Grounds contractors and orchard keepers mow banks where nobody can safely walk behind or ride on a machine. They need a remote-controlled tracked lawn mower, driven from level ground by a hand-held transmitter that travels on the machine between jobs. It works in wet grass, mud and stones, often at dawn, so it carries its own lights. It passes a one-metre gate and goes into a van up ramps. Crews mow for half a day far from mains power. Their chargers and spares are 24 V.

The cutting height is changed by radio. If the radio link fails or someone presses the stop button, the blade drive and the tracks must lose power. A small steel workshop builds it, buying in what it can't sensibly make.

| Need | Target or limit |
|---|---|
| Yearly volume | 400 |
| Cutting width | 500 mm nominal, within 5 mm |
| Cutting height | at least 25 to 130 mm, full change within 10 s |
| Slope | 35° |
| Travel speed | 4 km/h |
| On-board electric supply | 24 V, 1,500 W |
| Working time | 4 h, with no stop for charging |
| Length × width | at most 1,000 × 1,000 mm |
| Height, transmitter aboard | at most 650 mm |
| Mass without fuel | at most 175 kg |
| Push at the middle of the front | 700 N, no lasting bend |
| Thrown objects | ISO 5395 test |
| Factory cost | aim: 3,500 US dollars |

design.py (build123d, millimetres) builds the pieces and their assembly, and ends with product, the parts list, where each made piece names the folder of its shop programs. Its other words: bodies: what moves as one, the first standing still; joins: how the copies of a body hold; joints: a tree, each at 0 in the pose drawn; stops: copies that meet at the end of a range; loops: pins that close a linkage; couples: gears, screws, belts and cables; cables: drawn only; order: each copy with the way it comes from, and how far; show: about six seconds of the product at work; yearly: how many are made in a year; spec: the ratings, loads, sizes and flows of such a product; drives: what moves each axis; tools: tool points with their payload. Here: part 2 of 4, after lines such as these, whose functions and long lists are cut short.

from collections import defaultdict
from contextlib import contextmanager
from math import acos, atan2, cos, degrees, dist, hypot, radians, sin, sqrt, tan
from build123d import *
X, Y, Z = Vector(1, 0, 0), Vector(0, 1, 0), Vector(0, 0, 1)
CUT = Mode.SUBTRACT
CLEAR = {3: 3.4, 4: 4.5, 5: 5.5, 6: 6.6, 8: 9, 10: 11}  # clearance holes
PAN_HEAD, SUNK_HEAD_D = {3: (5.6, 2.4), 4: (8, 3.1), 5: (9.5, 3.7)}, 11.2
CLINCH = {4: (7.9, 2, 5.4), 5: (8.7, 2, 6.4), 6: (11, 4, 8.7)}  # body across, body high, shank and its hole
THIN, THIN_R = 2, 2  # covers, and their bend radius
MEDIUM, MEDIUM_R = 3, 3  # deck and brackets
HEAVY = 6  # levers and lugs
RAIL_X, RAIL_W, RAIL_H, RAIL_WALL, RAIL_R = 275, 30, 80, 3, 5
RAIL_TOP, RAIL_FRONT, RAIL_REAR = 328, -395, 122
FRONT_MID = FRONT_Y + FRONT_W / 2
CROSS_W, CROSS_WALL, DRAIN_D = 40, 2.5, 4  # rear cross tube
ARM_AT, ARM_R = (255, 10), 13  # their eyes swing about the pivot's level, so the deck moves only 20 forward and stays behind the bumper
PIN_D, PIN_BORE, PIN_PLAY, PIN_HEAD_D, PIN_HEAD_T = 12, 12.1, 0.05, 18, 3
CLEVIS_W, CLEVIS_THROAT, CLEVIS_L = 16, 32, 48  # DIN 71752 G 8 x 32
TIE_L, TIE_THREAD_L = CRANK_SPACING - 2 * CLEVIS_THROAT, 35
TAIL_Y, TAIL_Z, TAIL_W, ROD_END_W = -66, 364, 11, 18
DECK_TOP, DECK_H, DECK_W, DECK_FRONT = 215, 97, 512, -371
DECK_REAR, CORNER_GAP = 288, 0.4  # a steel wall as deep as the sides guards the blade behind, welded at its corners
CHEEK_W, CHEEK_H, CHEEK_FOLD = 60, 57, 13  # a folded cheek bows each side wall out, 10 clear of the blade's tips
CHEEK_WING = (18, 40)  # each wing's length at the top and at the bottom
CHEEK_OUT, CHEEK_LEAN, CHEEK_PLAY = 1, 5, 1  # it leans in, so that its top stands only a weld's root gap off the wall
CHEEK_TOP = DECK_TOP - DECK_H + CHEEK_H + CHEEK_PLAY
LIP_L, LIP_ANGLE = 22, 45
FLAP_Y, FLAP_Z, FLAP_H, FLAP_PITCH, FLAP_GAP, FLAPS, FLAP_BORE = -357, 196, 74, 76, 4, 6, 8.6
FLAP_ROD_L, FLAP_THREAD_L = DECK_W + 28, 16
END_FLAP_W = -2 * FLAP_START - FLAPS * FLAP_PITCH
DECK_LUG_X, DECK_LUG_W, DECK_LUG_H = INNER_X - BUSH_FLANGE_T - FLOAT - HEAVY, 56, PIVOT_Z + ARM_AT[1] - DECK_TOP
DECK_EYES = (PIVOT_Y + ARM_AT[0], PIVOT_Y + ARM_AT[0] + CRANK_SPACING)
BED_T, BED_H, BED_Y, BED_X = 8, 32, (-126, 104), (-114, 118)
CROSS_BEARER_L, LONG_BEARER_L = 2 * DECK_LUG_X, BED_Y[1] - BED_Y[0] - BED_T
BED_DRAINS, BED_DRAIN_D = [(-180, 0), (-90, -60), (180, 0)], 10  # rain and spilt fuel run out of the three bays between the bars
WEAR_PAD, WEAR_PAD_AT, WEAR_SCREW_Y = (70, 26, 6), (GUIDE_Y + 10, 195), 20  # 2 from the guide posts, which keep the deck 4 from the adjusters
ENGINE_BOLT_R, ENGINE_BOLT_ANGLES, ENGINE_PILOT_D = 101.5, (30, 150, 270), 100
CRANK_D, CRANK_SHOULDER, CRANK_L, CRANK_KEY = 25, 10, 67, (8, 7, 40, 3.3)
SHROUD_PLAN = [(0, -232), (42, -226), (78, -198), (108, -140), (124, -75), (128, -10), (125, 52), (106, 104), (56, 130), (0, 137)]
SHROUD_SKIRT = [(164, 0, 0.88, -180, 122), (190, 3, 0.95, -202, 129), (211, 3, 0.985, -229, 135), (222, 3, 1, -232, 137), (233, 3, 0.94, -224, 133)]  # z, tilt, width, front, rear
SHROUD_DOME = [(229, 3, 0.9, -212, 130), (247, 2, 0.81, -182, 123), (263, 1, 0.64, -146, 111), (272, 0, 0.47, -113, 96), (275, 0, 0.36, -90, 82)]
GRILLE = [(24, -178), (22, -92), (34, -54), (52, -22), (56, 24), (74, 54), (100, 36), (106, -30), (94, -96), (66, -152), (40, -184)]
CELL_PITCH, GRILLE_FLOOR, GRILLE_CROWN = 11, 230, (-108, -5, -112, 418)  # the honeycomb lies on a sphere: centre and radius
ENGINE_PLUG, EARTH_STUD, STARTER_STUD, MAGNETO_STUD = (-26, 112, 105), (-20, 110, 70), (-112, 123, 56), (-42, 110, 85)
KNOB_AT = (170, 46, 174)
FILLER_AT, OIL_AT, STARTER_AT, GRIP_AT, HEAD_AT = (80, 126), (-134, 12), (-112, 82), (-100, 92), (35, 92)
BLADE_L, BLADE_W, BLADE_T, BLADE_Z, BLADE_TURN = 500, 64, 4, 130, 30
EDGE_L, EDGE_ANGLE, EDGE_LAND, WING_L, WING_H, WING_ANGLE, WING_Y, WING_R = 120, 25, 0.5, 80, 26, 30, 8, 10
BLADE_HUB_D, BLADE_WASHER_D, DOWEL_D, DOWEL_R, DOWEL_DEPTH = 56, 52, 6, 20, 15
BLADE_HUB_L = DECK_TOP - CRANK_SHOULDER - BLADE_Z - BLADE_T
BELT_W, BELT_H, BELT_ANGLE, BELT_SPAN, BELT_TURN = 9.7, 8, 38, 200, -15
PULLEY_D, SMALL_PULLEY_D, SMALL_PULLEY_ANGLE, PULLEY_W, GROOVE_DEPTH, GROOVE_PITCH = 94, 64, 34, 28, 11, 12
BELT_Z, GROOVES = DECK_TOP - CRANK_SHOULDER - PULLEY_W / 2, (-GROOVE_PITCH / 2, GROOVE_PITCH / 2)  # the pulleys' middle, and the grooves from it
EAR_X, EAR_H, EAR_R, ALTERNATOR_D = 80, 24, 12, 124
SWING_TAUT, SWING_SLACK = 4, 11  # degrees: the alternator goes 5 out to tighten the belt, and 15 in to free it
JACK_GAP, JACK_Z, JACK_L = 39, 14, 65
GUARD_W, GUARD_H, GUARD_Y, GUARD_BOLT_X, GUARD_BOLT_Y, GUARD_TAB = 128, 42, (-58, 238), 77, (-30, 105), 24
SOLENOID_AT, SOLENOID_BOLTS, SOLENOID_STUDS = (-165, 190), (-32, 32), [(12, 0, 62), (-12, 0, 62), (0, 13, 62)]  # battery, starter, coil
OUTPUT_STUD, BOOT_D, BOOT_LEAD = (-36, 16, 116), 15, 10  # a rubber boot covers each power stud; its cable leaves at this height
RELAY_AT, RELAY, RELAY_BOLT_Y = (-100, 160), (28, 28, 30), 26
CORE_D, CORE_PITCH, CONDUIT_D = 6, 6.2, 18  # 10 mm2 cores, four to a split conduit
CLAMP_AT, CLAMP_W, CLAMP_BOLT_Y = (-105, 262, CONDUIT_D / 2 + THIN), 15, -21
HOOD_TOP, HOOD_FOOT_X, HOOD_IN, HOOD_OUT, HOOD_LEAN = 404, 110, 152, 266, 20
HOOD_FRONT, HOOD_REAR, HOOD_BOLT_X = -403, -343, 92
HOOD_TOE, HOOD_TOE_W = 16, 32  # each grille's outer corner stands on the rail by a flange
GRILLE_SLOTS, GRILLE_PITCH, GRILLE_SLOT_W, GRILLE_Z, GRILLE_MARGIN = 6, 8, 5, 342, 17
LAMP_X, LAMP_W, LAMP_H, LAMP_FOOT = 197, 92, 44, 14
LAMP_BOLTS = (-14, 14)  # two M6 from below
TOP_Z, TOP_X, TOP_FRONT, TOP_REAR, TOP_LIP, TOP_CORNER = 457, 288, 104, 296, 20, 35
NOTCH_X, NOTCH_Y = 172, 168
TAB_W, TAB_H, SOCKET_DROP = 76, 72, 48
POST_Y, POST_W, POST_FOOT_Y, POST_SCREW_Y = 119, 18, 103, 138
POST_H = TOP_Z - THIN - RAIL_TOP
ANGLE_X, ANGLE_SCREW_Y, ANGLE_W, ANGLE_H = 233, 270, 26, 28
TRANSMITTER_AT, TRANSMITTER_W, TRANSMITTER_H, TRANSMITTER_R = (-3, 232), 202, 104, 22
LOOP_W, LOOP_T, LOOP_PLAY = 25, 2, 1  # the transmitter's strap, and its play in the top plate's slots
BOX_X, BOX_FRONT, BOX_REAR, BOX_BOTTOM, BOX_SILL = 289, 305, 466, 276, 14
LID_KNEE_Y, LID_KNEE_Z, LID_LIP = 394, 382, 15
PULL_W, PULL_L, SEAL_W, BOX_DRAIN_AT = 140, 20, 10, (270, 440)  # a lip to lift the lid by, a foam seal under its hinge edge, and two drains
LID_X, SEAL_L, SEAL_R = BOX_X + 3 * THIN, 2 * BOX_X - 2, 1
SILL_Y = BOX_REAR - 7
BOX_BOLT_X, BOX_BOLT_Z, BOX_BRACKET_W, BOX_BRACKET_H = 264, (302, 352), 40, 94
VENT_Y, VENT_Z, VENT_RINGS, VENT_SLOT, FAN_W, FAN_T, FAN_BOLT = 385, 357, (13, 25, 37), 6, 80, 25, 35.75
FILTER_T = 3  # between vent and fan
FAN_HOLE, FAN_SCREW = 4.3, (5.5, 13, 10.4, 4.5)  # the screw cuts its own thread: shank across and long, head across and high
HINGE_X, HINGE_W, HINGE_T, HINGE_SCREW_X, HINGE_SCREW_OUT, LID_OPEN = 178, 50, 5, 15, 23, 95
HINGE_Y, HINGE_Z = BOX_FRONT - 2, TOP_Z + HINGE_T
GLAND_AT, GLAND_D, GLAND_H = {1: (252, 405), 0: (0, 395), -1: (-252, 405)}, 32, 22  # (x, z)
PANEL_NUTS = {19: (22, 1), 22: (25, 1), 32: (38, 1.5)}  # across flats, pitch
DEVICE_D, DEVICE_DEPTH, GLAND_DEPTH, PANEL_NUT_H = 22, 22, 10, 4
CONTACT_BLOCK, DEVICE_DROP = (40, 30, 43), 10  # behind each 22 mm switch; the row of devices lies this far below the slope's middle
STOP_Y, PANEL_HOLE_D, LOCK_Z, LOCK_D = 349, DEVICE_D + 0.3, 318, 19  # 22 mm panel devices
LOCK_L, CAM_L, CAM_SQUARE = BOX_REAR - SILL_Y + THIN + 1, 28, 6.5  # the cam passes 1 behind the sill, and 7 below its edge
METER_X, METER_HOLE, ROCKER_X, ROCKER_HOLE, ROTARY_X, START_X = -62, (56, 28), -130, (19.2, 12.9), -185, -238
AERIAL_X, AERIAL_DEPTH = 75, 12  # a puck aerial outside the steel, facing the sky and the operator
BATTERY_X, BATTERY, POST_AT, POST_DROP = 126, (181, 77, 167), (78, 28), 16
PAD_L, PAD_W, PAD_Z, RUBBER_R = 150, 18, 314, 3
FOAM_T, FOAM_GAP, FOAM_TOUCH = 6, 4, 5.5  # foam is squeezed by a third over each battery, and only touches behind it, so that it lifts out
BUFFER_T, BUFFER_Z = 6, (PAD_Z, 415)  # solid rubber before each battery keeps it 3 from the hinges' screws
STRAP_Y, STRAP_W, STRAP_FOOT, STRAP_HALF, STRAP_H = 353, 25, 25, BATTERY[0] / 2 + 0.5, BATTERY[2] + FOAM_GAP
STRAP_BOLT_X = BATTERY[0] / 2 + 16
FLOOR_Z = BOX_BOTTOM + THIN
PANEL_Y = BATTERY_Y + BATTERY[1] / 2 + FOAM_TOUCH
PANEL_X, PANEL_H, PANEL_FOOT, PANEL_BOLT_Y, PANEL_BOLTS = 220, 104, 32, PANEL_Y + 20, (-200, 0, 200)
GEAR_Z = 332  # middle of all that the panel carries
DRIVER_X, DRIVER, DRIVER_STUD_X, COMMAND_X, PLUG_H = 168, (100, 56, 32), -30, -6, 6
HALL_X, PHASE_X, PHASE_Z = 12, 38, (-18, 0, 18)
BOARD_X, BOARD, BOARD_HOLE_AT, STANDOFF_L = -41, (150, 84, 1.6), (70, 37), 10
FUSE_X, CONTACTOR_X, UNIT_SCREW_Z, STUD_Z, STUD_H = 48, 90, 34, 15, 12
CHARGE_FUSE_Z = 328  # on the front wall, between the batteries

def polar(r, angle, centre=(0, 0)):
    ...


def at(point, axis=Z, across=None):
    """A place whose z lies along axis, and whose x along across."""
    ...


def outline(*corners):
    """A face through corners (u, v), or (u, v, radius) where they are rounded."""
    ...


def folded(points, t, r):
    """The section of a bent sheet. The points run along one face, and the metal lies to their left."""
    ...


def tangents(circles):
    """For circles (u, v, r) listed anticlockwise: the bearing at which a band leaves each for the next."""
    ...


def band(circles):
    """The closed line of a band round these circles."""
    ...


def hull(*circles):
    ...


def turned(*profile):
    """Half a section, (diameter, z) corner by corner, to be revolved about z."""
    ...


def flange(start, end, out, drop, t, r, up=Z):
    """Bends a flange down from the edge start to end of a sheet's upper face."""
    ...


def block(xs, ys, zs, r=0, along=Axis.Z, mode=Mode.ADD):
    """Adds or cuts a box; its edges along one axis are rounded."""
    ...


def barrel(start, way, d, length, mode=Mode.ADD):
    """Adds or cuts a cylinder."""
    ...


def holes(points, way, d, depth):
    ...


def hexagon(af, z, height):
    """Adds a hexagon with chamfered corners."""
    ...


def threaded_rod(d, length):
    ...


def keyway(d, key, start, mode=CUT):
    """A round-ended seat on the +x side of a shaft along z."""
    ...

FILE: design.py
def make_clevis():
    """The pin lies along z, the rod along +x."""
    half = CLEVIS_W / 2
    with BuildPart() as clevis:
        block((-10, CLEVIS_THROAT + 4), (-half, half), (-half, half), 5)
        barrel((CLEVIS_THROAT, 0, 0), X, 14, CLEVIS_L - CLEVIS_THROAT)
        block((-10, CLEVIS_THROAT), (-half, half), (-half / 2, half / 2), mode=CUT)
        holes([(0, 0, -half)], Z, 8, CLEVIS_W)
        holes([(CLEVIS_THROAT, 0, 0)], X, 8, CLEVIS_L)
    return clevis.part


def make_tie_rod():
    return threaded_rod(8, TIE_L)


def make_actuator_case():
    """The tail's pin lies along y at the origin; the rod runs out along +x, and the motor lies above it."""
    with BuildPart() as case:
        extrude(Plane.YZ.offset(16) * hull((0, -2, 17.5), (0, 38, 17.5)), amount=28)
        fillet(case.edges().group_by(Axis.X)[0], 4)
        barrel((44, 0, 38), X, 34, 88)
        revolve(Pos(0, 0, 38) * outline((132, 0), (142, 0), (142, 6), (137, 9), (132, 11)), Axis((0, 0, 38), X))
        block((44, 64), (-17, 17), (-18, 16), 6, Axis.X)
        block((44, 146), (-14, 14), (-14, 14), 7, Axis.X)
        block((146, 152), (-15, 15), (-15, 15), 6, Axis.X)
        for s in (1, -1):
            for z in (-5, 5):
                block((66, 144), (s * 12.5, s * 15), (z - 1, z + 1), mode=CUT)  # flutes of the tube
        holes([(152, a * 10.5, b * 10.5) for a in (1, -1) for b in (1, -1)], -X, 4, 2)  # screws of the end cap
        block((-9, 18), (-TAIL_W / 2, TAIL_W / 2), (-9, 9), 6, Axis.Y)
        barrel((16, 0, 42), -X, 10, 7)  # cable outlet
        holes([(0, -TAIL_W / 2, 0)], Y, 8.1, TAIL_W)
        holes([(20, 0, 0)], X, 20.1, 140)
    return case.part


def make_actuator_rod():
    """The origin is the eye."""
    with BuildPart() as rod:
        barrel((10, 0, 0), -X, 20, 160)
        chamfer(rod.edges().sort_by(Axis.X)[-1], 2)
        for s in (1, -1):
            block((-12, 10), (s * ROD_END_W / 2, s * 10), (-10, 10), mode=CUT)
        barrel((-14, 0, 0), -X, 22, 2, CUT)
        barrel((-14, 0, 0), -X, 14, 2)  # the eye's threaded shank
        holes([(0, -10, 0)], Y, 8.1, 20)
    return rod.part


# Deck


BELT_FRAME = Rot(0, 0, BELT_TURN)  # its y runs from the crankshaft to the alternator


def on_belt(x, y, z=0):
    return (BELT_FRAME * Pos(x, y, z)).position


def engine_bolts():
    return [on_belt(*polar(ENGINE_BOLT_R, a)) for a in ENGINE_BOLT_ANGLES]


def guard_bolts():
    return [(s * GUARD_BOLT_X, y) for y in GUARD_BOLT_Y for s in (1, -1)]


def deck_bolts():
    """Those of the solenoid, the ignition relay and the conduit's clamp."""
    return [*[(SOLENOID_AT[0] + x, SOLENOID_AT[1], 0) for x in SOLENOID_BOLTS], (RELAY_AT[0], RELAY_AT[1] + RELAY_BOLT_Y, 0), (CLAMP_AT[0], CLAMP_AT[1] + CLAMP_BOLT_Y, 0)]


def wear_screws():
    return [(WEAR_PAD_AT[0] + s * WEAR_SCREW_Y, WEAR_PAD_AT[1]) for s in (1, -1)]


def make_deck():
    """The origin is the crankshaft's place on the upper face."""
    half, bend = DECK_W / 2, MEDIUM + MEDIUM_R
    flat, rear = half - bend, DECK_REAR - bend
    with BuildPart() as deck:
        lip = polar(LIP_L, 180 + LIP_ANGLE, (DECK_FRONT - 3, 0))
        extrude(Plane.YZ * folded([(DECK_REAR, -DECK_H), (DECK_REAR, 0), (DECK_FRONT - 3, 0), lip], MEDIUM, MEDIUM_R), amount=flat, both=True)
        for s in (1, -1):
            flange((s * flat, DECK_FRONT + 1, 0), (s * flat, rear - 1, 0), s * X, DECK_H, MEDIUM, MEDIUM_R)
            block((s * (half - MEDIUM), s * half), (rear - 1, DECK_REAR - MEDIUM), (-DECK_H, -bend - 2))
            block((s * flat, s * (half - MEDIUM - CORNER_GAP)), (DECK_REAR - MEDIUM, DECK_REAR), (-DECK_H, -bend - 2))
        fillet(deck.edges().filter_by(Axis.X).group_by(Axis.Z)[0].group_by(Axis.Y)[0], 4)
        extrude(Plane.YZ * cheek_notch(), amount=half, both=True, mode=CUT)
        with BuildSketch(Plane.XY.rotated((0, 0, BELT_TURN))):
            Circle(ENGINE_PILOT_D / 2 + 0.15)
            taut, slack = EAR_X * sin(radians(SWING_TAUT)), EAR_X * sin(radians(SWING_SLACK))
            with Locations((0, BELT_SPAN + (taut - slack) / 2)):
                SlotCenterToCenter(taut + slack, SMALL_PULLEY_D + 6, rotation=90)
            with Locations((EAR_X, BELT_SPAN)):
                Circle(CLEAR[8] / 2)
            add(tension_slot())
            with Locations(*guard_bolts()):
                Circle(CLINCH[6][2] / 2)
        extrude(amount=-MEDIUM, mode=CUT)
        holes(engine_bolts(), -Z, CLEAR[8], MEDIUM)
        holes(deck_bolts(), -Z, CLINCH[6][2], MEDIUM)
        holes([(x, y, 0) for x, y in BED_DRAINS], -Z, BED_DRAIN_D, MEDIUM)
        holes([(-half, FLAP_Y, FLAP_Z - DECK_TOP)], X, 8.4, DECK_W)
        holes([(-half, y, z - DECK_TOP) for y, z in wear_screws()], X, CLINCH[5][2], DECK_W)
    return deck.part


def tension_slot():
    """The alternator swings about its other ear."""
    with BuildSketch() as slot:
        with BuildLine(mode=Mode.PRIVATE) as line:
            CenterArc((EAR_X, BELT_SPAN), 2 * EAR_X, 180 - SWING_TAUT, SWING_TAUT + SWING_SLACK)
        SlotArc(line.edge(), CLEAR[8])
    return slot.sketch


def cheek_notch():
    """In each side wall's lower edge; drawn in y and z from the deck's upper face."""
    upper, lower = [CHEEK_W / 2 + wing * cos(radians(CHEEK_FOLD)) + CHEEK_PLAY for wing in CHEEK_WING]
    return outline((-lower, -DECK_H), (lower, -DECK_H), (upper, CHEEK_TOP - DECK_TOP), (-upper, CHEEK_TOP - DECK_TOP))


def make_deck_cheek():
    """The origin is the middle of its inner top edge, and z points outward. The wings come back flush into the wall."""
    half, (short, long) = CHEEK_W / 2, CHEEK_WING
    x, z = polar(long, -CHEEK_FOLD, (half, 0))
    with BuildPart() as cheek:
        extrude(Plane.XZ * folded([(-x, z), (-half, 0), (half, 0), (x, z)], MEDIUM, MEDIUM_R), amount=CHEEK_H, dir=-Y)
        for s in (1, -1):
            along = Vector(s * (x - half), 0, z)
            wing = Plane(origin=(s * half, 0, 0), x_dir=along, z_dir=along.cross(Y))
            extrude(wing * outline((short, 0), (long, -CHEEK_H), (long, 0)), amount=2 * MEDIUM, both=True, mode=CUT)
    return cheek.part


def make_deck_lug():
    """A bar along the deck's side with a post for each arm; drawn in y and z from the deck's upper face."""
    (front, rear), start, top = DECK_EYES, BED_Y[0] - 10, DECK_LUG_H
    with BuildPart() as bar:
        with BuildSketch():
            add(outline((start, 0), (rear + ARM_R, 0), (rear + ARM_R, top), (rear - ARM_R, top), (rear + ARM_R - DECK_LUG_W, BED_H, 15),
                        (front + DECK_LUG_W / 2, BED_H, 15), (front + ARM_R, top), (front - ARM_R, top), (front - DECK_LUG_W / 2, BED_H, 15), (start, BED_H, 5)))
            with Locations(*[(y, top) for y in DECK_EYES]):
                Circle(ARM_R)
                Circle(PIN_BORE / 2, mode=CUT)
        extrude(amount=HEAVY)
    return bar.part


def bed_bar(length):
    with BuildPart() as bar:
        block((0, length), (0, BED_T), (0, BED_H))
    return bar.part


def make_cross_bearer():
    return bed_bar(CROSS_BEARER_L)


def make_long_bearer():
    return bed_bar(LONG_BEARER_L)


def make_wear_pad():
    """Its face, with the countersinks, is z = 0."""
    length, high, t = WEAR_PAD
    with BuildPart() as pad:
        with BuildSketch():
            RectangleRounded(length, high, 5)
        extrude(amount=-t)
        for s in (1, -1):
            countersink(Pos(s * WEAR_SCREW_Y, 0), t)
    return pad.part


def make_jack_lug():
    """A fork; the jack screw drops into it with a nut on each side."""
    with BuildPart() as fork:
        with BuildSketch():
            add(outline((-15, 0), (15, 0), (15, JACK_Z + 10, 5), (-15, JACK_Z + 10, 5)))
            with Locations((0, JACK_Z + 10)):
                SlotCenterToCenter(20, CLEAR[8], rotation=90, mode=CUT)
        extrude(amount=HEAVY)
    return fork.part


def make_flap(width=FLAP_PITCH):
    """It hangs from a rolled knuckle about x. The knuckle fills the pitch and keeps the gap between flaps."""
    inner, outer = FLAP_BORE / 2, FLAP_BORE / 2 + THIN
    with BuildPart() as flap:
        curl = Plane.XY * outline((0, -outer), (width - 0.5, -outer), (width - 0.5, -inner), (0, -inner))
        revolve(curl, Axis.X, -290)
        block((0, width - 0.5), (-outer, -inner), (-8, 0))
        block((FLAP_GAP / 2, width - FLAP_GAP / 2), (-outer, -inner), (-FLAP_H, 0))
        fillet(flap.edges().filter_by(Axis.Y).group_by(Axis.Z)[0], 2)
    return flap.part


def make_end_flap():
    return make_flap(END_FLAP_W)


def make_flap_rod():
    return threaded_rod(8, FLAP_ROD_L)


def blade_edges():
    """The two cutting edges, each with the metal on its left; the blade turns clockwise from above."""
    return [[(s * (BLADE_L / 2 - EDGE_L + 0.5), -s * BLADE_W / 2), (s * (BLADE_L / 2 + 5), -s * BLADE_W / 2)] for s in (1, -1)]


def make_blade(ground=True):
    tip, half = sqrt((BLADE_L / 2) ** 2 - (BLADE_W / 2 + 4) ** 2), BLADE_W / 2
    tip = round(tip)
    with BuildPart() as blade:
        extrude(outline((-tip, -WING_Y), (-tip + WING_L + 6, -WING_Y, 3), (-tip + WING_L + 24, -half, 10), (tip, -half), (tip, WING_Y), (tip - WING_L - 6, WING_Y, 3),
                        (tip - WING_L - 24, half, 10), (-tip, half)), amount=BLADE_T)
        wing = folded([(0, 0), (WING_Y + 4, 0), polar(WING_H, WING_ANGLE, (WING_Y + 4, 0))], BLADE_T, WING_R)
        for s in (1, -1):
            extrude(Plane(origin=(s * (tip - WING_L), 0, 0), x_dir=s * Y, z_dir=s * X) * wing, amount=WING_L, dir=s * X)
        holes([(0, 0, 0)], Z, 10.2, BLADE_T)
        holes([(s * DOWEL_R, 0, 0) for s in (1, -1)], Z, DOWEL_D + 0.3, BLADE_T)
        if ground:
            bevel = outline((-half, EDGE_LAND), (BLADE_T / tan(radians(EDGE_ANGLE)) - half, EDGE_LAND + BLADE_T), (-half, EDGE_LAND + BLADE_T))
            for s in (1, -1):
                extrude(Plane(origin=(s * (BLADE_L / 2 - EDGE_L), 0, 0), x_dir=s * Y, z_dir=s * X) * bevel, amount=EDGE_L, dir=s * X, mode=CUT)
    return blade.part


def make_blade_washer():
    """It spans the hub's bore under the blade, and shuts the dowels in."""
    return make_ring(CLEAR[10], BLADE_WASHER_D, BLADE_T)


def v_groove(d, z, angle=BELT_ANGLE):
    """Corners of the belt's groove, upward."""
    top, floor = BELT_W / 2, BELT_W / 2 - GROOVE_DEPTH * tan(radians(angle / 2))
    return [(d, z - top), (d - 2 * GROOVE_DEPTH, z - floor), (d - 2 * GROOVE_DEPTH, z + floor), (d, z + top)]


def pulley_rim(d, z, angle=BELT_ANGLE):
    """Corners of a pulley's rim about the level z, upward."""
    return [(d, z - PULLEY_W / 2), *[corner for groove in GROOVES for corner in v_groove(d, z + groove, angle)], (d, z + PULLEY_W / 2)]


def make_blade_hub():
    """It stands on the blade and carries the belts' pulley; the keyway faces +y."""
    z = BELT_Z - BLADE_Z - BLADE_T
    with BuildPart() as hub:
        revolve(turned((CRANK_D, 0), (BLADE_HUB_D - 2, 0), (BLADE_HUB_D, 1), (BLADE_HUB_D, z - PULLEY_W / 2), *pulley_rim(PULLEY_D, z),
                       (CRANK_D + 1, BLADE_HUB_L), (CRANK_D, BLADE_HUB_L - 0.5)))
        block((-CRANK_KEY[0] / 2, CRANK_KEY[0] / 2), (0, CRANK_D / 2 + CRANK_KEY[3]), (0, BLADE_HUB_L), mode=CUT)
        holes([(s * DOWEL_R, 0, 0) for s in (1, -1)], Z, DOWEL_D, DOWEL_DEPTH)
    return hub.part


def make_belt():
    """The origin is the middle of its groove in the engine's pulley."""
    line = band([(0, 0, PULLEY_D / 2), (0, BELT_SPAN, SMALL_PULLEY_D / 2)])
    floor = BELT_W / 2 - BELT_H * tan(radians(BELT_ANGLE / 2))
    with BuildPart() as belt:
        bearing = tangents([(0, 0, PULLEY_D / 2), (0, BELT_SPAN, SMALL_PULLEY_D / 2)])[-1]
        section = turned((PULLEY_D, -BELT_W / 2), (PULLEY_D, BELT_W / 2), (PULLEY_D - 2 * BELT_H, floor), (PULLEY_D - 2 * BELT_H, -floor))
        sweep(Rot(0, 0, bearing) * section, path=line)
    return belt.part


def make_belt_guard():
    """A tray under the belts; the origin is the crankshaft's place on the deck's underside."""
    half, bend = GUARD_W / 2, THIN + THIN_R
    with BuildPart() as guard:
        tray = folded([(-half, -bend), (-half, -GUARD_H), (half, -GUARD_H), (half, -bend)], THIN, THIN_R)
        extrude(Plane.XZ.offset(-GUARD_Y[0]) * tray, amount=GUARD_Y[1] - GUARD_Y[0], dir=Y)
        for x, y in guard_bolts():
            s = x / abs(x)
            tab = folded([(GUARD_BOLT_X + 11, 0), (half - THIN, 0), (half - THIN, -bend - 1)], THIN, THIN_R)
            extrude(Plane(origin=(0, y, 0), x_dir=s * X, z_dir=-s * Y) * tab, amount=GUARD_TAB / 2, both=True)
        for y, s in zip(GUARD_Y, (-1, 1)):
            flange((-half + bend + 1, y, -GUARD_H), (half - bend - 1, y, -GUARD_H), s * Y, GUARD_H - 9, THIN, THIN_R, up=-Z)
        holes([(x, y, 0) for x, y in guard_bolts()], -Z, CLEAR[6], THIN)
        holes([(0, 0, -GUARD_H)], Z, BLADE_HUB_D + 6, THIN)
    return guard.part


# Engine, 224 cc, in its parts; the origin is the crankshaft's place on the mounting face


def shroud_ring(z, tilt, width, front, rear):
    half = [(x * width, y * (front / SHROUD_PLAN[0][1] if y < 0 else rear / SHROUD_PLAN[-1][1])) for x, y in SHROUD_PLAN]
    points = [Vector(x, y, z + y * tan(radians(tilt))) for x, y in half + [(-x, y) for x, y in half[-2:0:-1]]]
    return Wire([Edge.make_spline(points, periodic=True, parameters=list(range(len(points) + 1)))])


def grille_cells():
    """The middles of the honeycomb's cells on the left flank."""
    region = outline(*GRILLE).face()
    rows = range(round(GRILLE[-1][1] / CELL_PITCH), round(GRILLE[5][1] / CELL_PITCH) + 1)
    cells = [(GRILLE[1][0] + 4 + i * CELL_PITCH * sqrt(3) / 2, (j + i % 2 / 2) * CELL_PITCH) for i in range(9) for j in rows]
    return [c for c in cells if region.is_inside((*c, 0))]


def make_left_grille():
    with BuildPart() as grille:
        with BuildSketch(Plane.XY.offset(GRILLE_FLOOR)):
            add(outline(*GRILLE))
            with Locations(*grille_cells()):
                RegularPolygon(CELL_PITCH / 2 - 1.2, 6, major_radius=False, mode=CUT)
        extrude(amount=60)
        with Locations(GRILLE_CROWN[:3]):
            Sphere(GRILLE_CROWN[3], rotation=(0, 90, 0), mode=Mode.INTERSECT)
        extrude(Pos(0, 0, GRILLE_FLOOR) * outline(*GRILLE), amount=2, dir=Z)
    return grille.part


def make_right_grille():
    return mirror(make_left_grille(), Plane.YZ)


def make_engine_shroud():
    top = SHROUD_DOME[-1][0]
    slots = [Pos(0, y) * Face.make_rect(18, 7) for y in (*range(-132, -50, 14), *range(58, 110, 12))]
    slots += [outline(*[polar(r, start + a) for a in (0, 12, 24)], *[polar(r + 4, start + a) for a in (24, 12, 0)]).face() for r in (54, 63, 72) for start in (54, 102)]
    window = Solid.extrude(Pos(0, 0, GRILLE_FLOOR) * outline(*GRILLE).face(), Z * 60)
    with BuildPart() as shroud:
        add(Solid.make_loft([shroud_ring(*row) for row in SHROUD_SKIRT], ruled=True))
        for s in (1, -1):
            block((s * 30, s * 78), (-240, -176), (176, 190), 6, Axis.Y, CUT)  # air intakes under the nose
            extrude(Plane.YZ.offset(s * 117) * outline((22, 186, 3), (62, 188, 3), (62, 207, 3), (22, 205, 3)), amount=s * 20, mode=CUT)  # sunk panel
            extrude(Plane.YZ.offset(s * 60) * outline((-150, 199), (-60, 196), (-60, 193)), amount=s * 80, mode=CUT)  # crease
        holes([(*OIL_AT, 150)], Z, 60, 50)
        add(Solid.make_loft([shroud_ring(*row) for row in SHROUD_DOME]))
        revolve(turned((0, top - 8), (94, top - 8), (94, top + 1), (90, top + 2), (86, top + 2), (86, top + 1),
                       (8, top + 1), (7, top + 2.5), (0, top + 2.5)))  # boss of the recoil starter, with its rim and rivet
        extrude(Pos(0, -164, 246) * Rot(24, 0, 0) * hull((0, -10, 9), (0, 8, 14)), amount=9)
        add([Solid.make_cylinder(28, 150, Plane((*FILLER_AT, 150))), Solid.make_cylinder(22, 60, Plane((*GRIP_AT, 232))), window, window.mirror(Plane.YZ),
             *[Solid.extrude(Pos(0, 0, GRILLE_FLOOR + 14) * slot, Z * 60) for slot in slots]], mode=CUT)
    return shroud.part

def make_engine_block():
    hx, hz = HEAD_AT
    deck = SHROUD_SKIRT[0][0]
    with BuildPart() as engine:
        revolve(turned((0, -MEDIUM), (ENGINE_PILOT_D - 0.1, -MEDIUM), (ENGINE_PILOT_D - 0.1, 0), (140, 0), (140, 12), (0, 12)))
        for angle in ENGINE_BOLT_ANGLES:
            extrude(hull((0, 0, 30), (*polar(ENGINE_BOLT_R, angle + BELT_TURN), 13)), amount=24)
        block((-86, 92), (-95, 100), (12, 128), 48)
        block((-88, 94), (-97, 102), (44, 52), 50)  # sump flange
        barrel((0, 0, 128), Z, 204, deck - 128)
        block((hx - 40, hx + 40), (-206, -90), (hz - 38, hz + 38), 20, Axis.Y)
        with BuildSketch(*[Plane.XZ.offset(y) for y in range(103, 196, 9)]):
            with Locations((hx - 10, hz)):
                RectangleRounded(112, 108, 14)
        extrude(amount=3)  # cooling fins
        block((hx - 100, hx + 60), (-176, -150), (hz - 14, hz + 14), 8, Axis.X)  # exhaust and inlet ports
        barrel((*STARTER_AT, 34), Z, 62, deck - 34)
        block((STARTER_AT[0], -60), (STARTER_AT[1] - 25, STARTER_AT[1] + 5), (100, deck))
        barrel((*OIL_AT, 60), Z, 24, deck - 60)
        barrel((*OIL_AT, 72), X, 24, 55)
        block((88, 140), (-56, -10), (96, 140), 8)  # carburettor and throttle servo
        barrel((118, -32, 70), Z, 40, 26)
        block((88, 132), (0, 58), (118, deck - 2), 4, Axis.X)
        block((ENGINE_PLUG[0] - 12, ENGINE_PLUG[0] + 12), (90, ENGINE_PLUG[1]), (ENGINE_PLUG[2] - 7, ENGINE_PLUG[2] + 7))  # ignition and throttle
        for stud in (EARTH_STUD, STARTER_STUD, MAGNETO_STUD):
            barrel(stud, -Y, 6, 16)
        block((-156, -120), (34, 50), (138, 156), 3, Axis.X)  # bracket and fuel valve behind the oil filler
        block((-124, -80), (36, 48), (140, 150))
        barrel((-142, 42, 108), Z, 22, 30)
        holes([(0, 0, -MEDIUM)], Z, 30.1, 100)
        holes(engine_bolts(), Z, 8, 20)
    return engine.part


def make_valve_cover():
    hx, hz = HEAD_AT
    with BuildPart() as cover:
        block((hx - 45, hx + 45), (-211, -206), (hz - 45, hz + 45), 12, Axis.Y)
        with BuildSketch(Plane.XZ.offset(211)):
            with Locations((hx, hz)):
                RectangleRounded(66, 72, 20)
        extrude(amount=22, taper=8)
        fillet(cover.edges().group_by(Axis.Y)[0], 6)
        with BuildSketch(Plane.XZ.offset(211)):
            with Locations((hx, hz)), GridLocations(72, 72, 2, 2):
                RegularPolygon(5, 6)
        extrude(amount=5)
    return cover.part


def make_muffler():
    """With its slotted guard."""
    with BuildPart() as muffler:
        block((-162, HEAD_AT[0] - 100), (-240, -122), (42, 152))
        fillet(muffler.edges(), 12)
        for x in range(-146, -78, 15):
            block((x, x + 7), (-226, -136), (146, 153), mode=CUT)
            block((x, x + 7), (-241, -234), (58, 134), mode=CUT)
        for y in range(-222, -140, 15):
            block((-163, -156), (y, y + 7), (58, 134), mode=CUT)
    return muffler.part


def make_air_box():
    with BuildPart() as box:
        block((HEAD_AT[0] + 60, 156), (-206, -58), (46, 160))
        fillet(box.edges(), 8)
        block((126, 132), (-208, -57), (44, 162), 8, Axis.X)  # the cover's seam
        for x in (108, 116, 140):
            block((x, x + 3), (-196, -68), (158, 161.5))  # ribs
    return box.part


def make_plug_cap():
    with BuildPart() as cap:
        barrel((HEAD_AT[0] - 56, -196, HEAD_AT[1] + 10), -Y, 18, 32)
        barrel((HEAD_AT[0] - 56, -218, HEAD_AT[1] + 10), (-0.3, 0, 1), 12, 46)
    return cap.part


def make_fuel_neck():
    """The tank's neck with its ribbed cap."""
    x, y = FILLER_AT
    with BuildPart() as neck:
        with Locations((x, y)):
            add(Solid.revolve(turned((0, 128), (50, 128), (50, 215), (40, 228), (40, 246), (48, 248), (48, 252), (52, 252), (52, 281), (46, 285), (0, 285)).face(), 360, Axis.Z))
        holes([(*polar(27, a, FILLER_AT), 256) for a in range(0, 360, 30)], Z, 6, 30)
        block((x - 30, x + 2), (y - 42, y), (132, 158))
        holes([(0, 0, 128)], Z, 204, 40)
    return neck.part


def make_oil_cap():
    x, y = OIL_AT
    with BuildPart() as cap:
        barrel((x, y, SHROUD_SKIRT[0][0]), Z, 38, 16)
        fillet(cap.edges().sort_by(Axis.Z)[-1], 6)
        block((x - 17, x + 17), (y - 3, y + 3), (170, 194), 8, Axis.Y)
    return cap.part


def make_starter_grip():
    with BuildPart() as grip:
        barrel((*GRIP_AT, 232), Z, 18, 28)
        with BuildSketch(Plane(origin=(*GRIP_AT, 254), x_dir=(-1, 1, 0), z_dir=(-0.15, -0.15, 1))):
            SlotOverall(36, 17)
        extrude(amount=38, taper=6)
    return grip.part


def make_choke_knob():
    """On its lever, beside the carburettor."""
    x, y, z = KNOB_AT
    with BuildPart() as knob:
        with Locations((x, y, z)):
            add(Solid.revolve(turned((0, -48), (8, -48), (8, -20), (16, -18), (18, -11), (40, -9, 7), (40, 12, 12), (0, 12)).face(), 360, Axis.Z))
        block((132, x + 7), (y - 8, y + 8), (z - 50, z - 46), 3)
    return knob.part


def make_crankshaft():
    """The keyway faces +x."""
    d = CRANK_D - 0.02
    end = -CRANK_SHOULDER - CRANK_L
    with BuildPart() as shaft:
        revolve(turned((0, 96.9), (30, 96.9), (30, -CRANK_SHOULDER), (d, -CRANK_SHOULDER), (d, end + 1), (d - 2, end), (10, end), (10, end + 32), (0, end + 32)))
        keyway(CRANK_D, CRANK_KEY, end + 12)
    return shaft.part


def make_crank_key():
    with BuildPart() as key:
        keyway(CRANK_D, CRANK_KEY, 12 - CRANK_SHOULDER - CRANK_L, Mode.ADD)
    return key.part


def make_alternator():
    """The origin is its shaft's place on the deck."""
    d = ALTERNATOR_D
    with BuildPart() as body:
        revolve(turned((0, 0), (d - 16, 0), (d, 12), (d, 46), (d - 4, 46), (d - 4, 60), (d, 60), (d, 98), (d - 14, 106), (0, 106)))
        extrude(hull((-EAR_X, 0, EAR_R), (EAR_X, 0, EAR_R)), amount=EAR_H)
        block((14, 50), (-22, 22), (106, 122), 8)  # regulator
        barrel((0, 0, 106), Z, 36, 9)
        barrel((*OUTPUT_STUD[:2], 106), Z, 6, 14)
        for y in (-14, -7, 0, 7, 14):
            block((22, 46), (y - 1.5, y + 1.5), (119, 122), mode=CUT)  # the regulator's vents
        holes([(*polar(d / 2, a), 14) for a in range(30, 360, 20) if a % 180 not in (10, 170)], Z, 9, 24)
        holes([(s * EAR_X, 0, 0) for s in (1, -1)], Z, 8, EAR_H)
        holes([(0, 0, 0)], Z, 17.1, 90)
    return body.part


def make_alternator_rotor():
    z, d = BELT_Z - DECK_TOP, SMALL_PULLEY_D
    with BuildPart() as rotor:
        revolve(turned((0, z - PULLEY_W / 2), *pulley_rim(d, z, SMALL_PULLEY_ANGLE), (17, z + PULLEY_W / 2), (17, 89.9), (0, 89.9)))
    return rotor.part


def make_solenoid():
    with BuildPart() as solenoid:
        block((SOLENOID_BOLTS[0] - 9, SOLENOID_BOLTS[1] + 9), (-10, 10), (0, THIN), 6)
        revolve(turned((0, 0), (38, 0), (38, 38), (44, 38), (44, 52), (0, 52)))
        for x, y, _ in SOLENOID_STUDS:
            barrel((x, y, 52), Z, 6, 14)
        holes([(x, 0, 0) for x in SOLENOID_BOLTS], Z, CLEAR[6], THIN)
    return solenoid.part


def make_boot():
    """It stands round a stud and grips its tip; the cable leaves toward +x."""
    with BuildPart() as boot:
        revolve(turned((0, 0), (BOOT_D, 0), (BOOT_D, 17, 3), (0, 17)))
        barrel((0, 0, BOOT_LEAD), X, CORE_D + 3, 16)
        holes([(0, 0, 0)], Z, BOOT_D - 4, BOOT_LEAD + 1)
        holes([(0, 0, 0)], Z, 5.8, 14)
        holes([(0, 0, BOOT_LEAD)], X, CORE_D, 16)
    return boot.part


def make_ignition_relay():
    w, d, h = RELAY
    with BuildPart() as relay:
        block((-w / 2, w / 2), (-d / 2, d / 2), (0, h), 2)
        block((-8, 8), (0, RELAY_BOLT_Y + 8), (0, THIN), 4)
        holes([(0, RELAY_BOLT_Y, 0)], Z, CLEAR[6], THIN)
    return relay.part


def make_conduit_clamp():
    """A rubber-lined P-clip; the conduit lies along x."""
    half, z = CLAMP_W / 2, CLAMP_AT[2]
    with BuildPart() as clamp:
        barrel((-half, 0, z), X, 2 * z, CLAMP_W)
        block((-half, half), (CLAMP_BOLT_Y - 8, 0), (0, THIN))
        holes([(-half, 0, z)], X, CONDUIT_D, CLAMP_W)
        holes([(0, CLAMP_BOLT_Y, 0)], Z, CLEAR[6], THIN)
    return clamp.part


# Covers


def make_lamp_hood():
    """One strip over both lamps; the origin lies on the front rail at the machine's x = 0 and y = 0."""
    top, bend = HOOD_TOP - RAIL_TOP, THIN + THIN_R
    front = HOOD_FRONT + bend
    lean = (HOOD_IN - HOOD_FOOT_X) / (top - THIN)
    with BuildPart() as hood:
        line = [(HOOD_OUT, top), (HOOD_IN, top), (HOOD_FOOT_X, THIN)]
        extrude(Plane.XZ.offset(-front) * folded(line + [(-x, z) for x, z in line[::-1]], THIN, THIN_R), amount=HOOD_REAR - front, dir=Y)
        for s in (1, -1):
            flange((s * (HOOD_IN + 3), front, top), (s * HOOD_OUT, front, top), -Y, bend + 1, THIN, THIN_R)
            with BuildSketch(Plane.XZ.offset(-HOOD_FRONT - THIN)):
                add(outline((s * (HOOD_IN + 3), top - bend), (s * HOOD_OUT, top - bend), (s * HOOD_OUT, top - 14), (s * (HOOD_OUT - HOOD_LEAN), bend),
                            (s * (HOOD_FOOT_X + 2), bend), (s * (HOOD_IN - 8 * lean), top - 9), (s * (HOOD_IN + 3), top - 9)))
                for k in range(GRILLE_SLOTS):
                    z = GRILLE_Z - RAIL_TOP + k * GRILLE_PITCH
                    inner, outer = HOOD_FOOT_X + z * lean + GRILLE_MARGIN, HOOD_OUT - HOOD_LEAN * (1 - z / (top - 14)) - GRILLE_MARGIN + 3
                    with Locations((s * (inner + outer) / 2, z)):
                        SlotOverall(outer - inner, GRILLE_SLOT_W, mode=CUT)
            extrude(amount=THIN)
            toe = folded([(HOOD_FRONT, bend + 1), (HOOD_FRONT, 0), (HOOD_FRONT + HOOD_TOE, 0)], THIN, THIN_R)
            extrude(Plane.YZ.offset(s * (HOOD_OUT - HOOD_LEAN)) * toe, amount=HOOD_TOE_W, dir=-s * X)
        holes([(s * HOOD_BOLT_X, FRONT_MID, 0) for s in (1, -1)], Z, CLEAR[8], THIN)
    return hood.part


def make_lamp():
    """It stands on its foot and shines toward -y."""
    half, z = LAMP_W / 2, (LAMP_FOOT - 2, LAMP_FOOT - 2 + LAMP_H)
    with BuildPart() as lamp:
        block((-half, half), (-20, 32), z, 8, Axis.Y)
        chamfer(lamp.edges().group_by(Axis.Y)[-1], 6)
        for x in range(-36, 37, 8):
            block((x - 2, x + 2), (12, 33), (z[0] - 1, z[1] + 1), mode=CUT)
        block((-22, 22), (-12, 11), (0, LAMP_FOOT), 3)
        holes([(x, 0, 0) for x in LAMP_BOLTS], Z, 6, LAMP_FOOT)
    return lamp.part


def make_lamp_lens():
    middle = LAMP_FOOT - 2 + LAMP_H / 2
    with BuildPart() as lens:
        block((2 - LAMP_W / 2, LAMP_W / 2 - 2), (-23, -20), (middle - LAMP_H / 2 + 2, middle + LAMP_H / 2 - 2), 6, Axis.Y)
        with BuildSketch(Plane.XZ.offset(23)):
            with Locations((0, middle)), GridLocations(13, 12, 6, 3):
                Circle(5)
        extrude(amount=2, taper=40)
    return lens.part


def top_screws():
    return [(s * x, y) for x, y in ((RAIL_X, POST_SCREW_Y), (ANGLE_X, ANGLE_SCREW_Y)) for s in (1, -1)]


def make_top_plate():
    """The origin lies in its upper face at the machine's x = 0 and y = 0."""
    bend = THIN + THIN_R
    edge, front = TOP_X - bend, TOP_FRONT + bend
    with BuildPart() as plate:
        half = [(NOTCH_X, NOTCH_Y, 6), (NOTCH_X, front), (edge, front), (edge, TOP_REAR, TOP_CORNER)]
        extrude(outline(*half, *[(-c[0], *c[1:]) for c in half[::-1]]), amount=THIN, dir=-Z)
        for s in (1, -1):
            flange((s * edge, front + 1, 0), (s * edge, TOP_REAR - TOP_CORNER - 4, 0), s * X, TOP_LIP, THIN, THIN_R)
            flange((s * NOTCH_X, front, 0), (s * (edge - 1), front, 0), -Y, TOP_LIP, THIN, THIN_R)
        block((-NOTCH_X, -NOTCH_X - TAB_W), (TOP_FRONT, TOP_FRONT + THIN), (-TAB_H, -bend))
        fillet(plate.edges().filter_by(Axis.Y).group_by(Axis.Z)[0], 10)
        holes([(-NOTCH_X - TAB_W / 2, TOP_FRONT, -SOCKET_DROP)], Y, PANEL_HOLE_D, THIN)
        holes([(x, y, 0) for x, y in top_screws()], -Z, CLEAR[6], THIN)
        for s in (1, -1):  # slots for the transmitter's strap
            block([TRANSMITTER_AT[0] + s * (TRANSMITTER_W / 2 + x) for x in (-LOOP_PLAY, LOOP_T + LOOP_PLAY)],
                  [TRANSMITTER_AT[1] + k * (LOOP_W / 2 + LOOP_PLAY) for k in (1, -1)], (-THIN, 0), LOOP_PLAY, mode=CUT)
    return plate.part


def make_post():
    """The origin lies on the rail under its front face."""
    foot, head = POST_FOOT_Y - POST_Y, POST_SCREW_Y - POST_Y
    with BuildPart() as post:
        section = folded([(head + 10, POST_H), (0, POST_H), (0, MEDIUM), (foot - 10, MEDIUM)], MEDIUM, MEDIUM_R)
        extrude(Plane.YZ * section, amount=POST_W / 2, both=True)
        holes([(0, foot, 0)], Z, CLEAR[6], MEDIUM)
        holes([(0, head, POST_H)], -Z, CLINCH[6][2], MEDIUM)
    return post.part


def make_plate_angle():
    """Welded to the box, it carries the top plate's rear; the origin is the top of its heel."""
    out = ANGLE_SCREW_Y - BOX_FRONT
    with BuildPart() as angle:
        extrude(Plane.YZ * folded([(0, -ANGLE_H), (0, 0), (out - 12, 0)], MEDIUM, MEDIUM_R), amount=ANGLE_W / 2, both=True)
        fillet(angle.edges().filter_by(Axis.Z).group_by(Axis.Y)[0], 5)
        holes([(0, out, 0)], -Z, CLINCH[6][2], MEDIUM)
    return angle.part


def hinge_screws():
    return [s * HINGE_X + k * HINGE_SCREW_X for s in (1, -1) for k in (1, -1)]


def strap_bolts():
    return [(s * BATTERY_X + k * STRAP_BOLT_X, STRAP_Y) for s in (1, -1) for k in (1, -1)]


def screw_pair(y, z):
    """The screws of a unit that stands in the middle, between the batteries."""
    return [Vector(0, y, z + k * UNIT_SCREW_Z) for k in (1, -1)]


def make_box():
    """Front wall, floor and sill; drawn in the machine's coordinates less the height of its floor."""
    with BuildPart() as box:
        section = folded([(BOX_FRONT, TOP_Z - THIN - FOAM_GAP - BOX_BOTTOM), (BOX_FRONT, 0), (SILL_Y, 0), (SILL_Y, BOX_SILL)], THIN, THIN_R)
        extrude(Plane.YZ * section, amount=BOX_X, both=True)
        wall = [([(s * BOX_BOLT_X, z) for s in (1, -1) for z in BOX_BOLT_Z], CLEAR[8]), (GLAND_AT.values(), GLAND_D + 0.3),
                ([(x, HINGE_Z - HINGE_SCREW_OUT) for x in hinge_screws()], CLINCH[5][2]), ([(x, z) for x, y, z in screw_pair(BOX_FRONT, CHARGE_FUSE_Z)], CLINCH[4][2])]
        for points, d in wall:
            holes([(x, BOX_FRONT, z - BOX_BOTTOM) for x, z in points], Y, d, THIN)
        holes([(x, y, 0) for x, y in strap_bolts()], Z, CLINCH[6][2], THIN)
        holes([(x, PANEL_BOLT_Y, 0) for x in PANEL_BOLTS], Z, CLEAR[6], THIN)
        holes([(s * BOX_DRAIN_AT[0], BOX_DRAIN_AT[1], 0) for s in (1, -1)], Z, DRAIN_D, THIN)
    return box.part


def lid_line(inset=0):
    """The lid's outer face from its hinges to its lower edge, as (y, z)."""
    return [(BOX_FRONT, TOP_Z - inset), (LID_KNEE_Y - 0.41 * inset, TOP_Z - inset), (BOX_REAR - inset, LID_KNEE_Z - 0.41 * inset), (BOX_REAR - inset, BOX_BOTTOM)]


def fan_screws():
    return [(VENT_Y + s * FAN_BOLT, VENT_Z - s * FAN_BOLT) for s in (1, -1)]


def make_box_end():
    """Drawn in y and z about the vent."""
    with BuildPart() as end:
        with BuildSketch():
            first, knee, shoulder, last = [(y - VENT_Y, z - VENT_Z) for y, z in lid_line(THIN)]
            add(outline(first, (*knee, 6), (*shoulder, 6), (*last, 2), (first[0], last[1], 4)))
            with BuildSketch(mode=Mode.PRIVATE) as vent:
                for radius in VENT_RINGS[::-1]:
                    Circle(radius + VENT_SLOT / 2)
                    Circle(radius - VENT_SLOT / 2, mode=CUT)
                with PolarLocations(VENT_RINGS[1], 3, start_angle=90):
                    Rectangle(2 * VENT_RINGS[1], 5, mode=CUT)
            add(vent.sketch, mode=CUT)
            with Locations(*[(y - VENT_Y, z - VENT_Z) for y, z in fan_screws()]):
                Circle(FAN_SCREW[0] / 2 + 0.25, mode=CUT)
        extrude(amount=THIN)
    return end.part


def on_slope(x):
    """A place on the lid's sloping face, z outward."""
    (y0, z0), (y1, z1) = lid_line()[1:3]
    return at((x, (y0 + y1) / 2, (z0 + z1) / 2), (0, z0 - z1, y1 - y0)) * Pos(0, DEVICE_DROP)


def make_lid():
    """Drawn in the machine's coordinates."""
    line, edge = lid_line(), LID_X - THIN - THIN_R
    with BuildPart() as lid:
        extrude(Plane.YZ * folded(line[::-1], THIN, THIN_R), amount=edge, both=True)
        for k, (a, b) in enumerate(zip(line, line[1:])):
            a, b = Vector(0, *a), Vector(0, *b)
            way = (b - a).normalized()
            a, b = a + way * (7 if k else 0), b - way * (7 if k < 2 else 0)
            for s in (1, -1):
                flange(a + s * edge * X, b + s * edge * X, s * X, LID_LIP, THIN, THIN_R, up=X.cross(way))
        flange(*[(s * PULL_W / 2, BOX_REAR - THIN, BOX_BOTTOM) for s in (1, -1)], -Z, PULL_L + THIN, THIN, THIN_R, up=-Y)
        fillet(lid.edges().filter_by(Axis.Z).group_by(Axis.Y)[-1], 5)
        holes([(0, STOP_Y, TOP_Z)], -Z, PANEL_HOLE_D, THIN)
        holes([(x, HINGE_Y + HINGE_SCREW_OUT, TOP_Z) for x in hinge_screws()], -Z, CLINCH[5][2], THIN)
        holes([(0, BOX_REAR, LOCK_Z)], -Y, LOCK_D + 0.2, THIN)
        with BuildSketch(Plane(on_slope(0))):
            for x, size in ((METER_X, METER_HOLE), (ROCKER_X, ROCKER_HOLE)):
                with Locations((x, 0)):
                    Rectangle(*size)
            with Locations((ROTARY_X, 0), (START_X, 0)):
                Circle(PANEL_HOLE_D / 2)
            with Locations((AERIAL_X, 0)):
                Circle(LOCK_D / 2 + 0.1)
        extrude(amount=-THIN, mode=CUT)
    return lid.part


def make_lid_seal():
    with BuildPart() as seal:
        with BuildSketch():
            RectangleRounded(SEAL_L, SEAL_W, SEAL_R)
        extrude(amount=FOAM_T)
    return seal.part


def hinge_leaf(knuckles):
    """The pin lies along x; the leaf runs along +y, under the pin."""
    with BuildPart() as leaf:
        block((-HINGE_W / 2, HINGE_W / 2), (HINGE_T + 1.5, HINGE_SCREW_OUT + 10), (-HINGE_T, 0))
        fillet(leaf.edges().filter_by(Axis.Z).group_by(Axis.Y)[-1], 4)
        for x0, x1 in knuckles:
            barrel((x0, 0, 0), X, 2 * HINGE_T, x1 - x0)
            block((x0, x1), (0, HINGE_T + 2), (-HINGE_T, 0))
    return leaf.part


def countersink(place, t=HINGE_T):
    add(place * Solid.revolve(turned((0, 0), (SUNK_HEAD_D, 0), (5.5, -2.85), (5.5, -t), (0, -t)).face(), 360, Axis.Z), mode=CUT)


def make_lid_leaf():
    with BuildPart() as leaf:
        add(hinge_leaf([(-11.9, 11.9)]))
        holes([(-12, 0, 0)], X, 4.1, 24)
        for s in (1, -1):
            countersink(Pos(s * HINGE_SCREW_X, HINGE_SCREW_OUT, 0))
    return leaf.part


def make_box_leaf():
    """It hangs down the box's front wall; a ridge in front of the pin stops the lid."""
    wall, half = BOX_FRONT - HINGE_Y, HINGE_W / 2
    with BuildPart() as leaf:
        block((-half, half), (wall - HINGE_T, wall), (-HINGE_SCREW_OUT - 10, -HINGE_T - 1))
        for s in (1, -1):
            barrel((s * 12, 0, 0), s * X, 2 * HINGE_T, half - 12)
            block((s * 12, s * half), (wall - HINGE_T, wall), (-HINGE_T - 2, 0))
            ridge = outline((0, 0), polar(HINGE_T + 3.5, LID_OPEN), polar(HINGE_T + 3.5, LID_OPEN + 30), (-HINGE_T, 0))
            extrude(Plane.YZ.offset(s * 12) * ridge, amount=half - 12, dir=s * X)
            countersink(at((s * HINGE_SCREW_X, wall - HINGE_T, -HINGE_SCREW_OUT), -Y))
        barrel((-12, 0, 0), X, 4, 24)
    return leaf.part


def panel_device(bezel, shank=DEVICE_D, depth=DEVICE_DEPTH):
    """A round device through a panel whose face is z = 0: the corners of its bezel, and its threaded shank."""
    with BuildPart() as device:
        revolve(turned(*bezel, (shank, 0), (shank, -depth), (0, -depth)))
    return device.part


def make_panel_nut(d):
    with BuildPart() as nut:
        hexagon(PANEL_NUTS[d][0], 0, PANEL_NUT_H)
        holes([(0, 0, 0)], Z, d, PANEL_NUT_H)
    return nut.part


def make_stop_button():
    return panel_device([(0, 26), (30, 26), (40, 22), (40, 15), (26, 13), (26, 8), (30, 8), (30, 0)])


def make_main_switch():
    with BuildPart() as switch:
        add(panel_device([(0, 12), (27, 12), (30, 9), (30, 0)]))
        block((-4, 4), (-14, 14), (12, 25), 3)
    return switch.part


def make_start_button():
    return panel_device([(0, 15), (22, 15), (24, 11), (30, 10), (30, 0)])


def make_contact_block():
    w, d, h = CONTACT_BLOCK
    with BuildPart() as contacts:
        block((-w / 2, w / 2), (-d / 2, d / 2), (0, h), 2)
        holes([(0, 0, 0)], Z, DEVICE_D, DEVICE_DEPTH)
    return contacts.part


def make_aerial():
    return panel_device([(0, 15), (30, 15), (42, 10), (46, 0)], LOCK_D, AERIAL_DEPTH)


def make_voltmeter():
    (w, h) = METER_HOLE
    with BuildPart() as meter:
        block((-w / 2 - 3, w / 2 + 3), (-h / 2 - 3, h / 2 + 3), (0, 3), 2)
        block((0.1 - w / 2, w / 2 - 0.1), (0.1 - h / 2, h / 2 - 0.1), (-16, 0))
        block((-20, 20), (-8, 8), (2.5, 3), mode=CUT)
        for s in (1, -1):
            extrude(Plane.XZ * outline((s * (w / 2 - 1), -THIN), (s * (w / 2 + 0.6), -THIN), (s * (w / 2 - 1), -14)), amount=4, both=True)
    return meter.part


def make_lamp_switch():
    with BuildPart() as switch:
        block((-10.5, 10.5), (-7.5, 7.5), (0, 2))
        block((-9.5, 9.5), (-6.35, 6.35), (-11, 0))
        block((-3.9, 3.9), (-2.4, 2.4), (-17.1, -11))
        extrude(Plane.XZ * outline((-8.3, 2), (8.3, 2), (8.3, 5.09), (-8.3, 3.08)), amount=5, both=True)
        for s in (1, -1):
            extrude(Plane.XZ * outline((s * 9, -THIN), (s * 10.1, -THIN), (s * 9, -10)), amount=2.5, both=True)
    return switch.part


def make_lock_barrel():
    with BuildPart() as lock:
        add(panel_device([(0, 3), (21, 3), (24, 1), (24, 0)], LOCK_D, LOCK_L))
        holes([(0, 0, 3)], -Z, 12.1, 20)
    return lock.part


def make_lock_core():
    half, end = CAM_SQUARE / 2, -LOCK_L - 0.1
    with BuildPart() as core:
        revolve(turned((0, 5), (15, 5), (15, 3.1), (12, 3.1), (12, end), (0, end)))
        block((-half, half), (-half, half), (end, end - THIN + 0.2), 1.5)
        block((-1, 1), (-4, 4), (0, 5), mode=CUT)
        holes([(0, 0, end - THIN)], Z, 4, 10)
    return core.part


def make_lock_cam():
    """It points to -y and catches behind the sill."""
    half = CAM_SQUARE / 2 + 0.05
    with BuildPart() as cam:
        extrude(hull((0, 0, 9), (0, -CAM_L, 7)), amount=THIN, dir=-Z)
        block((-half, half), (-half, half), (-THIN, 0), 1.5, mode=CUT)
    return cam.part


def make_charge_socket():
    with BuildPart() as socket:
        add(panel_device([(0, 5), (30, 5), (30, 0)]))
        block((-19, 19), (-12, 12), (5, 12), 6)
        block((-8, 8), (-17, 16), (5, 10), 3)
    return socket.part


def make_gland():
    """A slit rubber insert fills its bore, and grips and seals each cable"""
    with BuildPart() as gland:
        add(panel_device([(0, GLAND_H), (32, GLAND_H), (36, GLAND_H - 4), (36, 6), (40, 6), (40, 0)], GLAND_D, GLAND_DEPTH))
        holes([(0, 0, GLAND_H)], -Z, 26, 40)
    return gland.part


def make_fan():
    """z points into the box."""
    with BuildPart() as fan:
        block((-FAN_W / 2, FAN_W / 2), (-FAN_W / 2, FAN_W / 2), (0, FAN_T), 4)
        holes([(0, 0, 0)], Z, FAN_W - 4, FAN_T)
        barrel((0, 0, 2), Z, 32, FAN_T - 2)
        with BuildSketch(Plane.XY.offset(FAN_T - 3)):
            with PolarLocations(FAN_W / 4 + 4, 4, start_angle=45):
                Rectangle(FAN_W / 2 - 10, 4)
        extrude(amount=3)
        add([Rot(0, 0, a) * Pos(25, 0, 11) * Rot(35, 0, 0) * Pos(-11, -10, -0.6) * Solid.make_box(22, 20, 1.2) for a in range(0, 360, 72)])
        holes([(a * FAN_BOLT, b * FAN_BOLT, 0) for a in (1, -1) for b in (1, -1)], Z, FAN_HOLE, FAN_T)
    return fan.part


def make_fan_filter():
    with BuildPart() as frame:
        block((-FAN_W / 2, FAN_W / 2), (-FAN_W / 2, FAN_W / 2), (0, FILTER_T), 4)
        holes([(0, 0, 0)], Z, FAN_W - 4, FILTER_T)
        with BuildSketch():
            for turn in (0, 60, 120):
                Rectangle(FAN_W - 2, 1.5, rotation=turn)
        extrude(amount=1.5)
        holes([(a * FAN_BOLT, b * FAN_BOLT, 0) for a in (1, -1) for b in (1, -1)], Z, FAN_SCREW[0] + 0.3, FILTER_T)
    return frame.part


# Electrics


def make_battery():
    """The origin is the middle of its base; the posts stand in recesses at its rear corners."""
    w, d, h = BATTERY
    with BuildPart() as battery:
        block((-w / 2, w / 2), (-d / 2, d / 2), (0, h), 3, Axis.Y)
        for s in (1, -1):
            block((s * (POST_AT[0] - 13), s * w), (POST_AT[1] - 12, d), (h - POST_DROP, h), mode=CUT)
            barrel((s * POST_AT[0], POST_AT[1], h - POST_DROP), Z, 12, 10)
    return battery.part


def pad(t):
    with BuildPart() as strip:
        with BuildSketch():
            RectangleRounded(PAD_L, PAD_W, RUBBER_R)
        extrude(amount=t)
    return strip.part


def make_battery_pad():
    return pad(FOAM_T)


def make_battery_buffer():
    return pad(BUFFER_T)


def make_battery_strap():
    half, top = STRAP_HALF, STRAP_H
    with BuildPart() as strap:
        line = [(-half - STRAP_FOOT, 0), (-half, 0), (-half, top)]
        extrude(Plane.XZ * folded(line + [(-x, z) for x, z in line[::-1]], THIN, THIN_R), amount=STRAP_W / 2, both=True)
        holes([(s * STRAP_BOLT_X, 0, 0) for s in (1, -1)], Z, CLEAR[6], THIN)
    return strap.part


def unit_screws():
    """(x, z) of the screws of both drivers, the fuse and the contactor."""
    return [(x, GEAR_Z + k * UNIT_SCREW_Z) for x in (DRIVER_X, -DRIVER_X, FUSE_X, CONTACTOR_X) for k in (1, -1)]


def board_holes():
    return [(a * BOARD_HOLE_AT[0], b * BOARD_HOLE_AT[1]) for a in (1, -1) for b in (1, -1)]


def make_panel():
    """It stands behind the batteries and carries the electrics; the origin is the middle of its heel."""
    with BuildPart() as panel:
        extrude(Plane.YZ * folded([(0, PANEL_H), (0, 0), (PANEL_FOOT, 0)], THIN, THIN_R), amount=PANEL_X, both=True)
        fillet(panel.edges().filter_by(Axis.Y).group_by(Axis.Z)[-1], 6)
        holes([(x, PANEL_BOLT_Y - PANEL_Y, 0) for x in PANEL_BOLTS], Z, CLINCH[6][2], THIN)
        holes([(x, 0, z - FLOOR_Z) for x, z in unit_screws()] + screw_pair(0, GEAR_Z - FLOOR_Z), Y, CLINCH[4][2], THIN)
        holes([(BOARD_X + x, 0, GEAR_Z + z - FLOOR_Z) for x, z in board_holes()], Y, 4.2, THIN)
    return panel.part


def stud_unit(width, stud_x=0):
    """A block on a foot, with two studs on its back; z points off the panel."""
    _, h, d = DRIVER
    with BuildPart() as unit:
        block((-11, 11), (-UNIT_SCREW_Z - 6, UNIT_SCREW_Z + 6), (0, THIN), 4)
        block((-width / 2, width / 2), (-h / 2, h / 2), (0, d), 4)
        for s in (1, -1):
            barrel((stud_x, s * STUD_Z, d), Z, 8, STUD_H)
        holes([(0, s * UNIT_SCREW_Z, 0) for s in (1, -1)], Z, CLEAR[4], THIN)
    return unit.part


def make_driver():
    """The supply's studs lie toward -x, the three phases' toward +x, and two keyed sockets between them."""
    w, h, d = DRIVER
    with BuildPart() as driver:
        add(stud_unit(w, DRIVER_STUD_X))
        for z in range(8, d - 3, 7):
            for s in (1, -1):
                block((-w / 2, w / 2), (s * (h / 2 - 4), s * h / 2), (z, z + 3), mode=CUT)  # fins
        for x in (COMMAND_X, HALL_X):
            block((x - 4, x + 4), (-7, 7), (d, d + PLUG_H))
        for y in PHASE_Z:
            barrel((PHASE_X, y, d), Z, 6, STUD_H)
    return driver.part


def make_fuse():
    return stud_unit(24)


def make_charge_fuse():
    return stud_unit(24)


def make_contactor():
    return stud_unit(44)


def make_control_board():
    with BuildPart() as board:
        with BuildSketch():
            RectangleRounded(*BOARD[:2], 2)
            with Locations(*board_holes()):
                Circle(1.6, mode=CUT)
        extrude(amount=BOARD[2])
    return board.part


def make_receiver():
    with BuildPart() as receiver:
        block((-16, 16), (-26, 26), (0, 16), 3)
        block((-7, 7), (-UNIT_SCREW_Z - 6, UNIT_SCREW_Z + 6), (0, THIN), 3)
        holes([(0, s * UNIT_SCREW_Z, 0) for s in (1, -1)], Z, CLEAR[4], THIN)
    return receiver.part


def transmitter_shell(start, depth, edge):
    with BuildPart() as shell:
        block((-TRANSMITTER_W / 2, TRANSMITTER_W / 2), (start, start + depth), (0, TRANSMITTER_H), TRANSMITTER_R, Axis.Y)
        fillet(shell.edges().group_by(Axis.Y)[0 if depth < 0 else -1], edge)
    return shell.part


def transmitter_controls(mode):
    """What stands through the front shell: (sticks, screen, keys, switches, hoops) and their openings."""
    for s in (1, -1):
        barrel((s * 70, 8, 54), -Y, 46, 27 if mode == Mode.ADD else 32, mode)
        for x in (44, 58, 72):
            barrel((s * x, 8, 88), -Y, 10, 34, mode)
        for z in (14, 90):
            barrel((s * 88, 8, z), -Y, 7, 36, mode)
    block((-29, 29), (8, -21 if mode == Mode.ADD else -24), (30, 76), 3, Axis.Y, mode)
    barrel((0, 8, 87), -Y, 15, 40, mode)
    for x in range(-28, 29, 14):
        barrel((x, 8, 17), -Y, 7, 32, mode)


def make_transmitter_front():
    with BuildPart() as front:
        add(transmitter_shell(8, -30, 7))
        for s in (1, -1):
            barrel((s * 70, -20, 54), -Y, 54, 4)
        transmitter_controls(CUT)
    return front.part
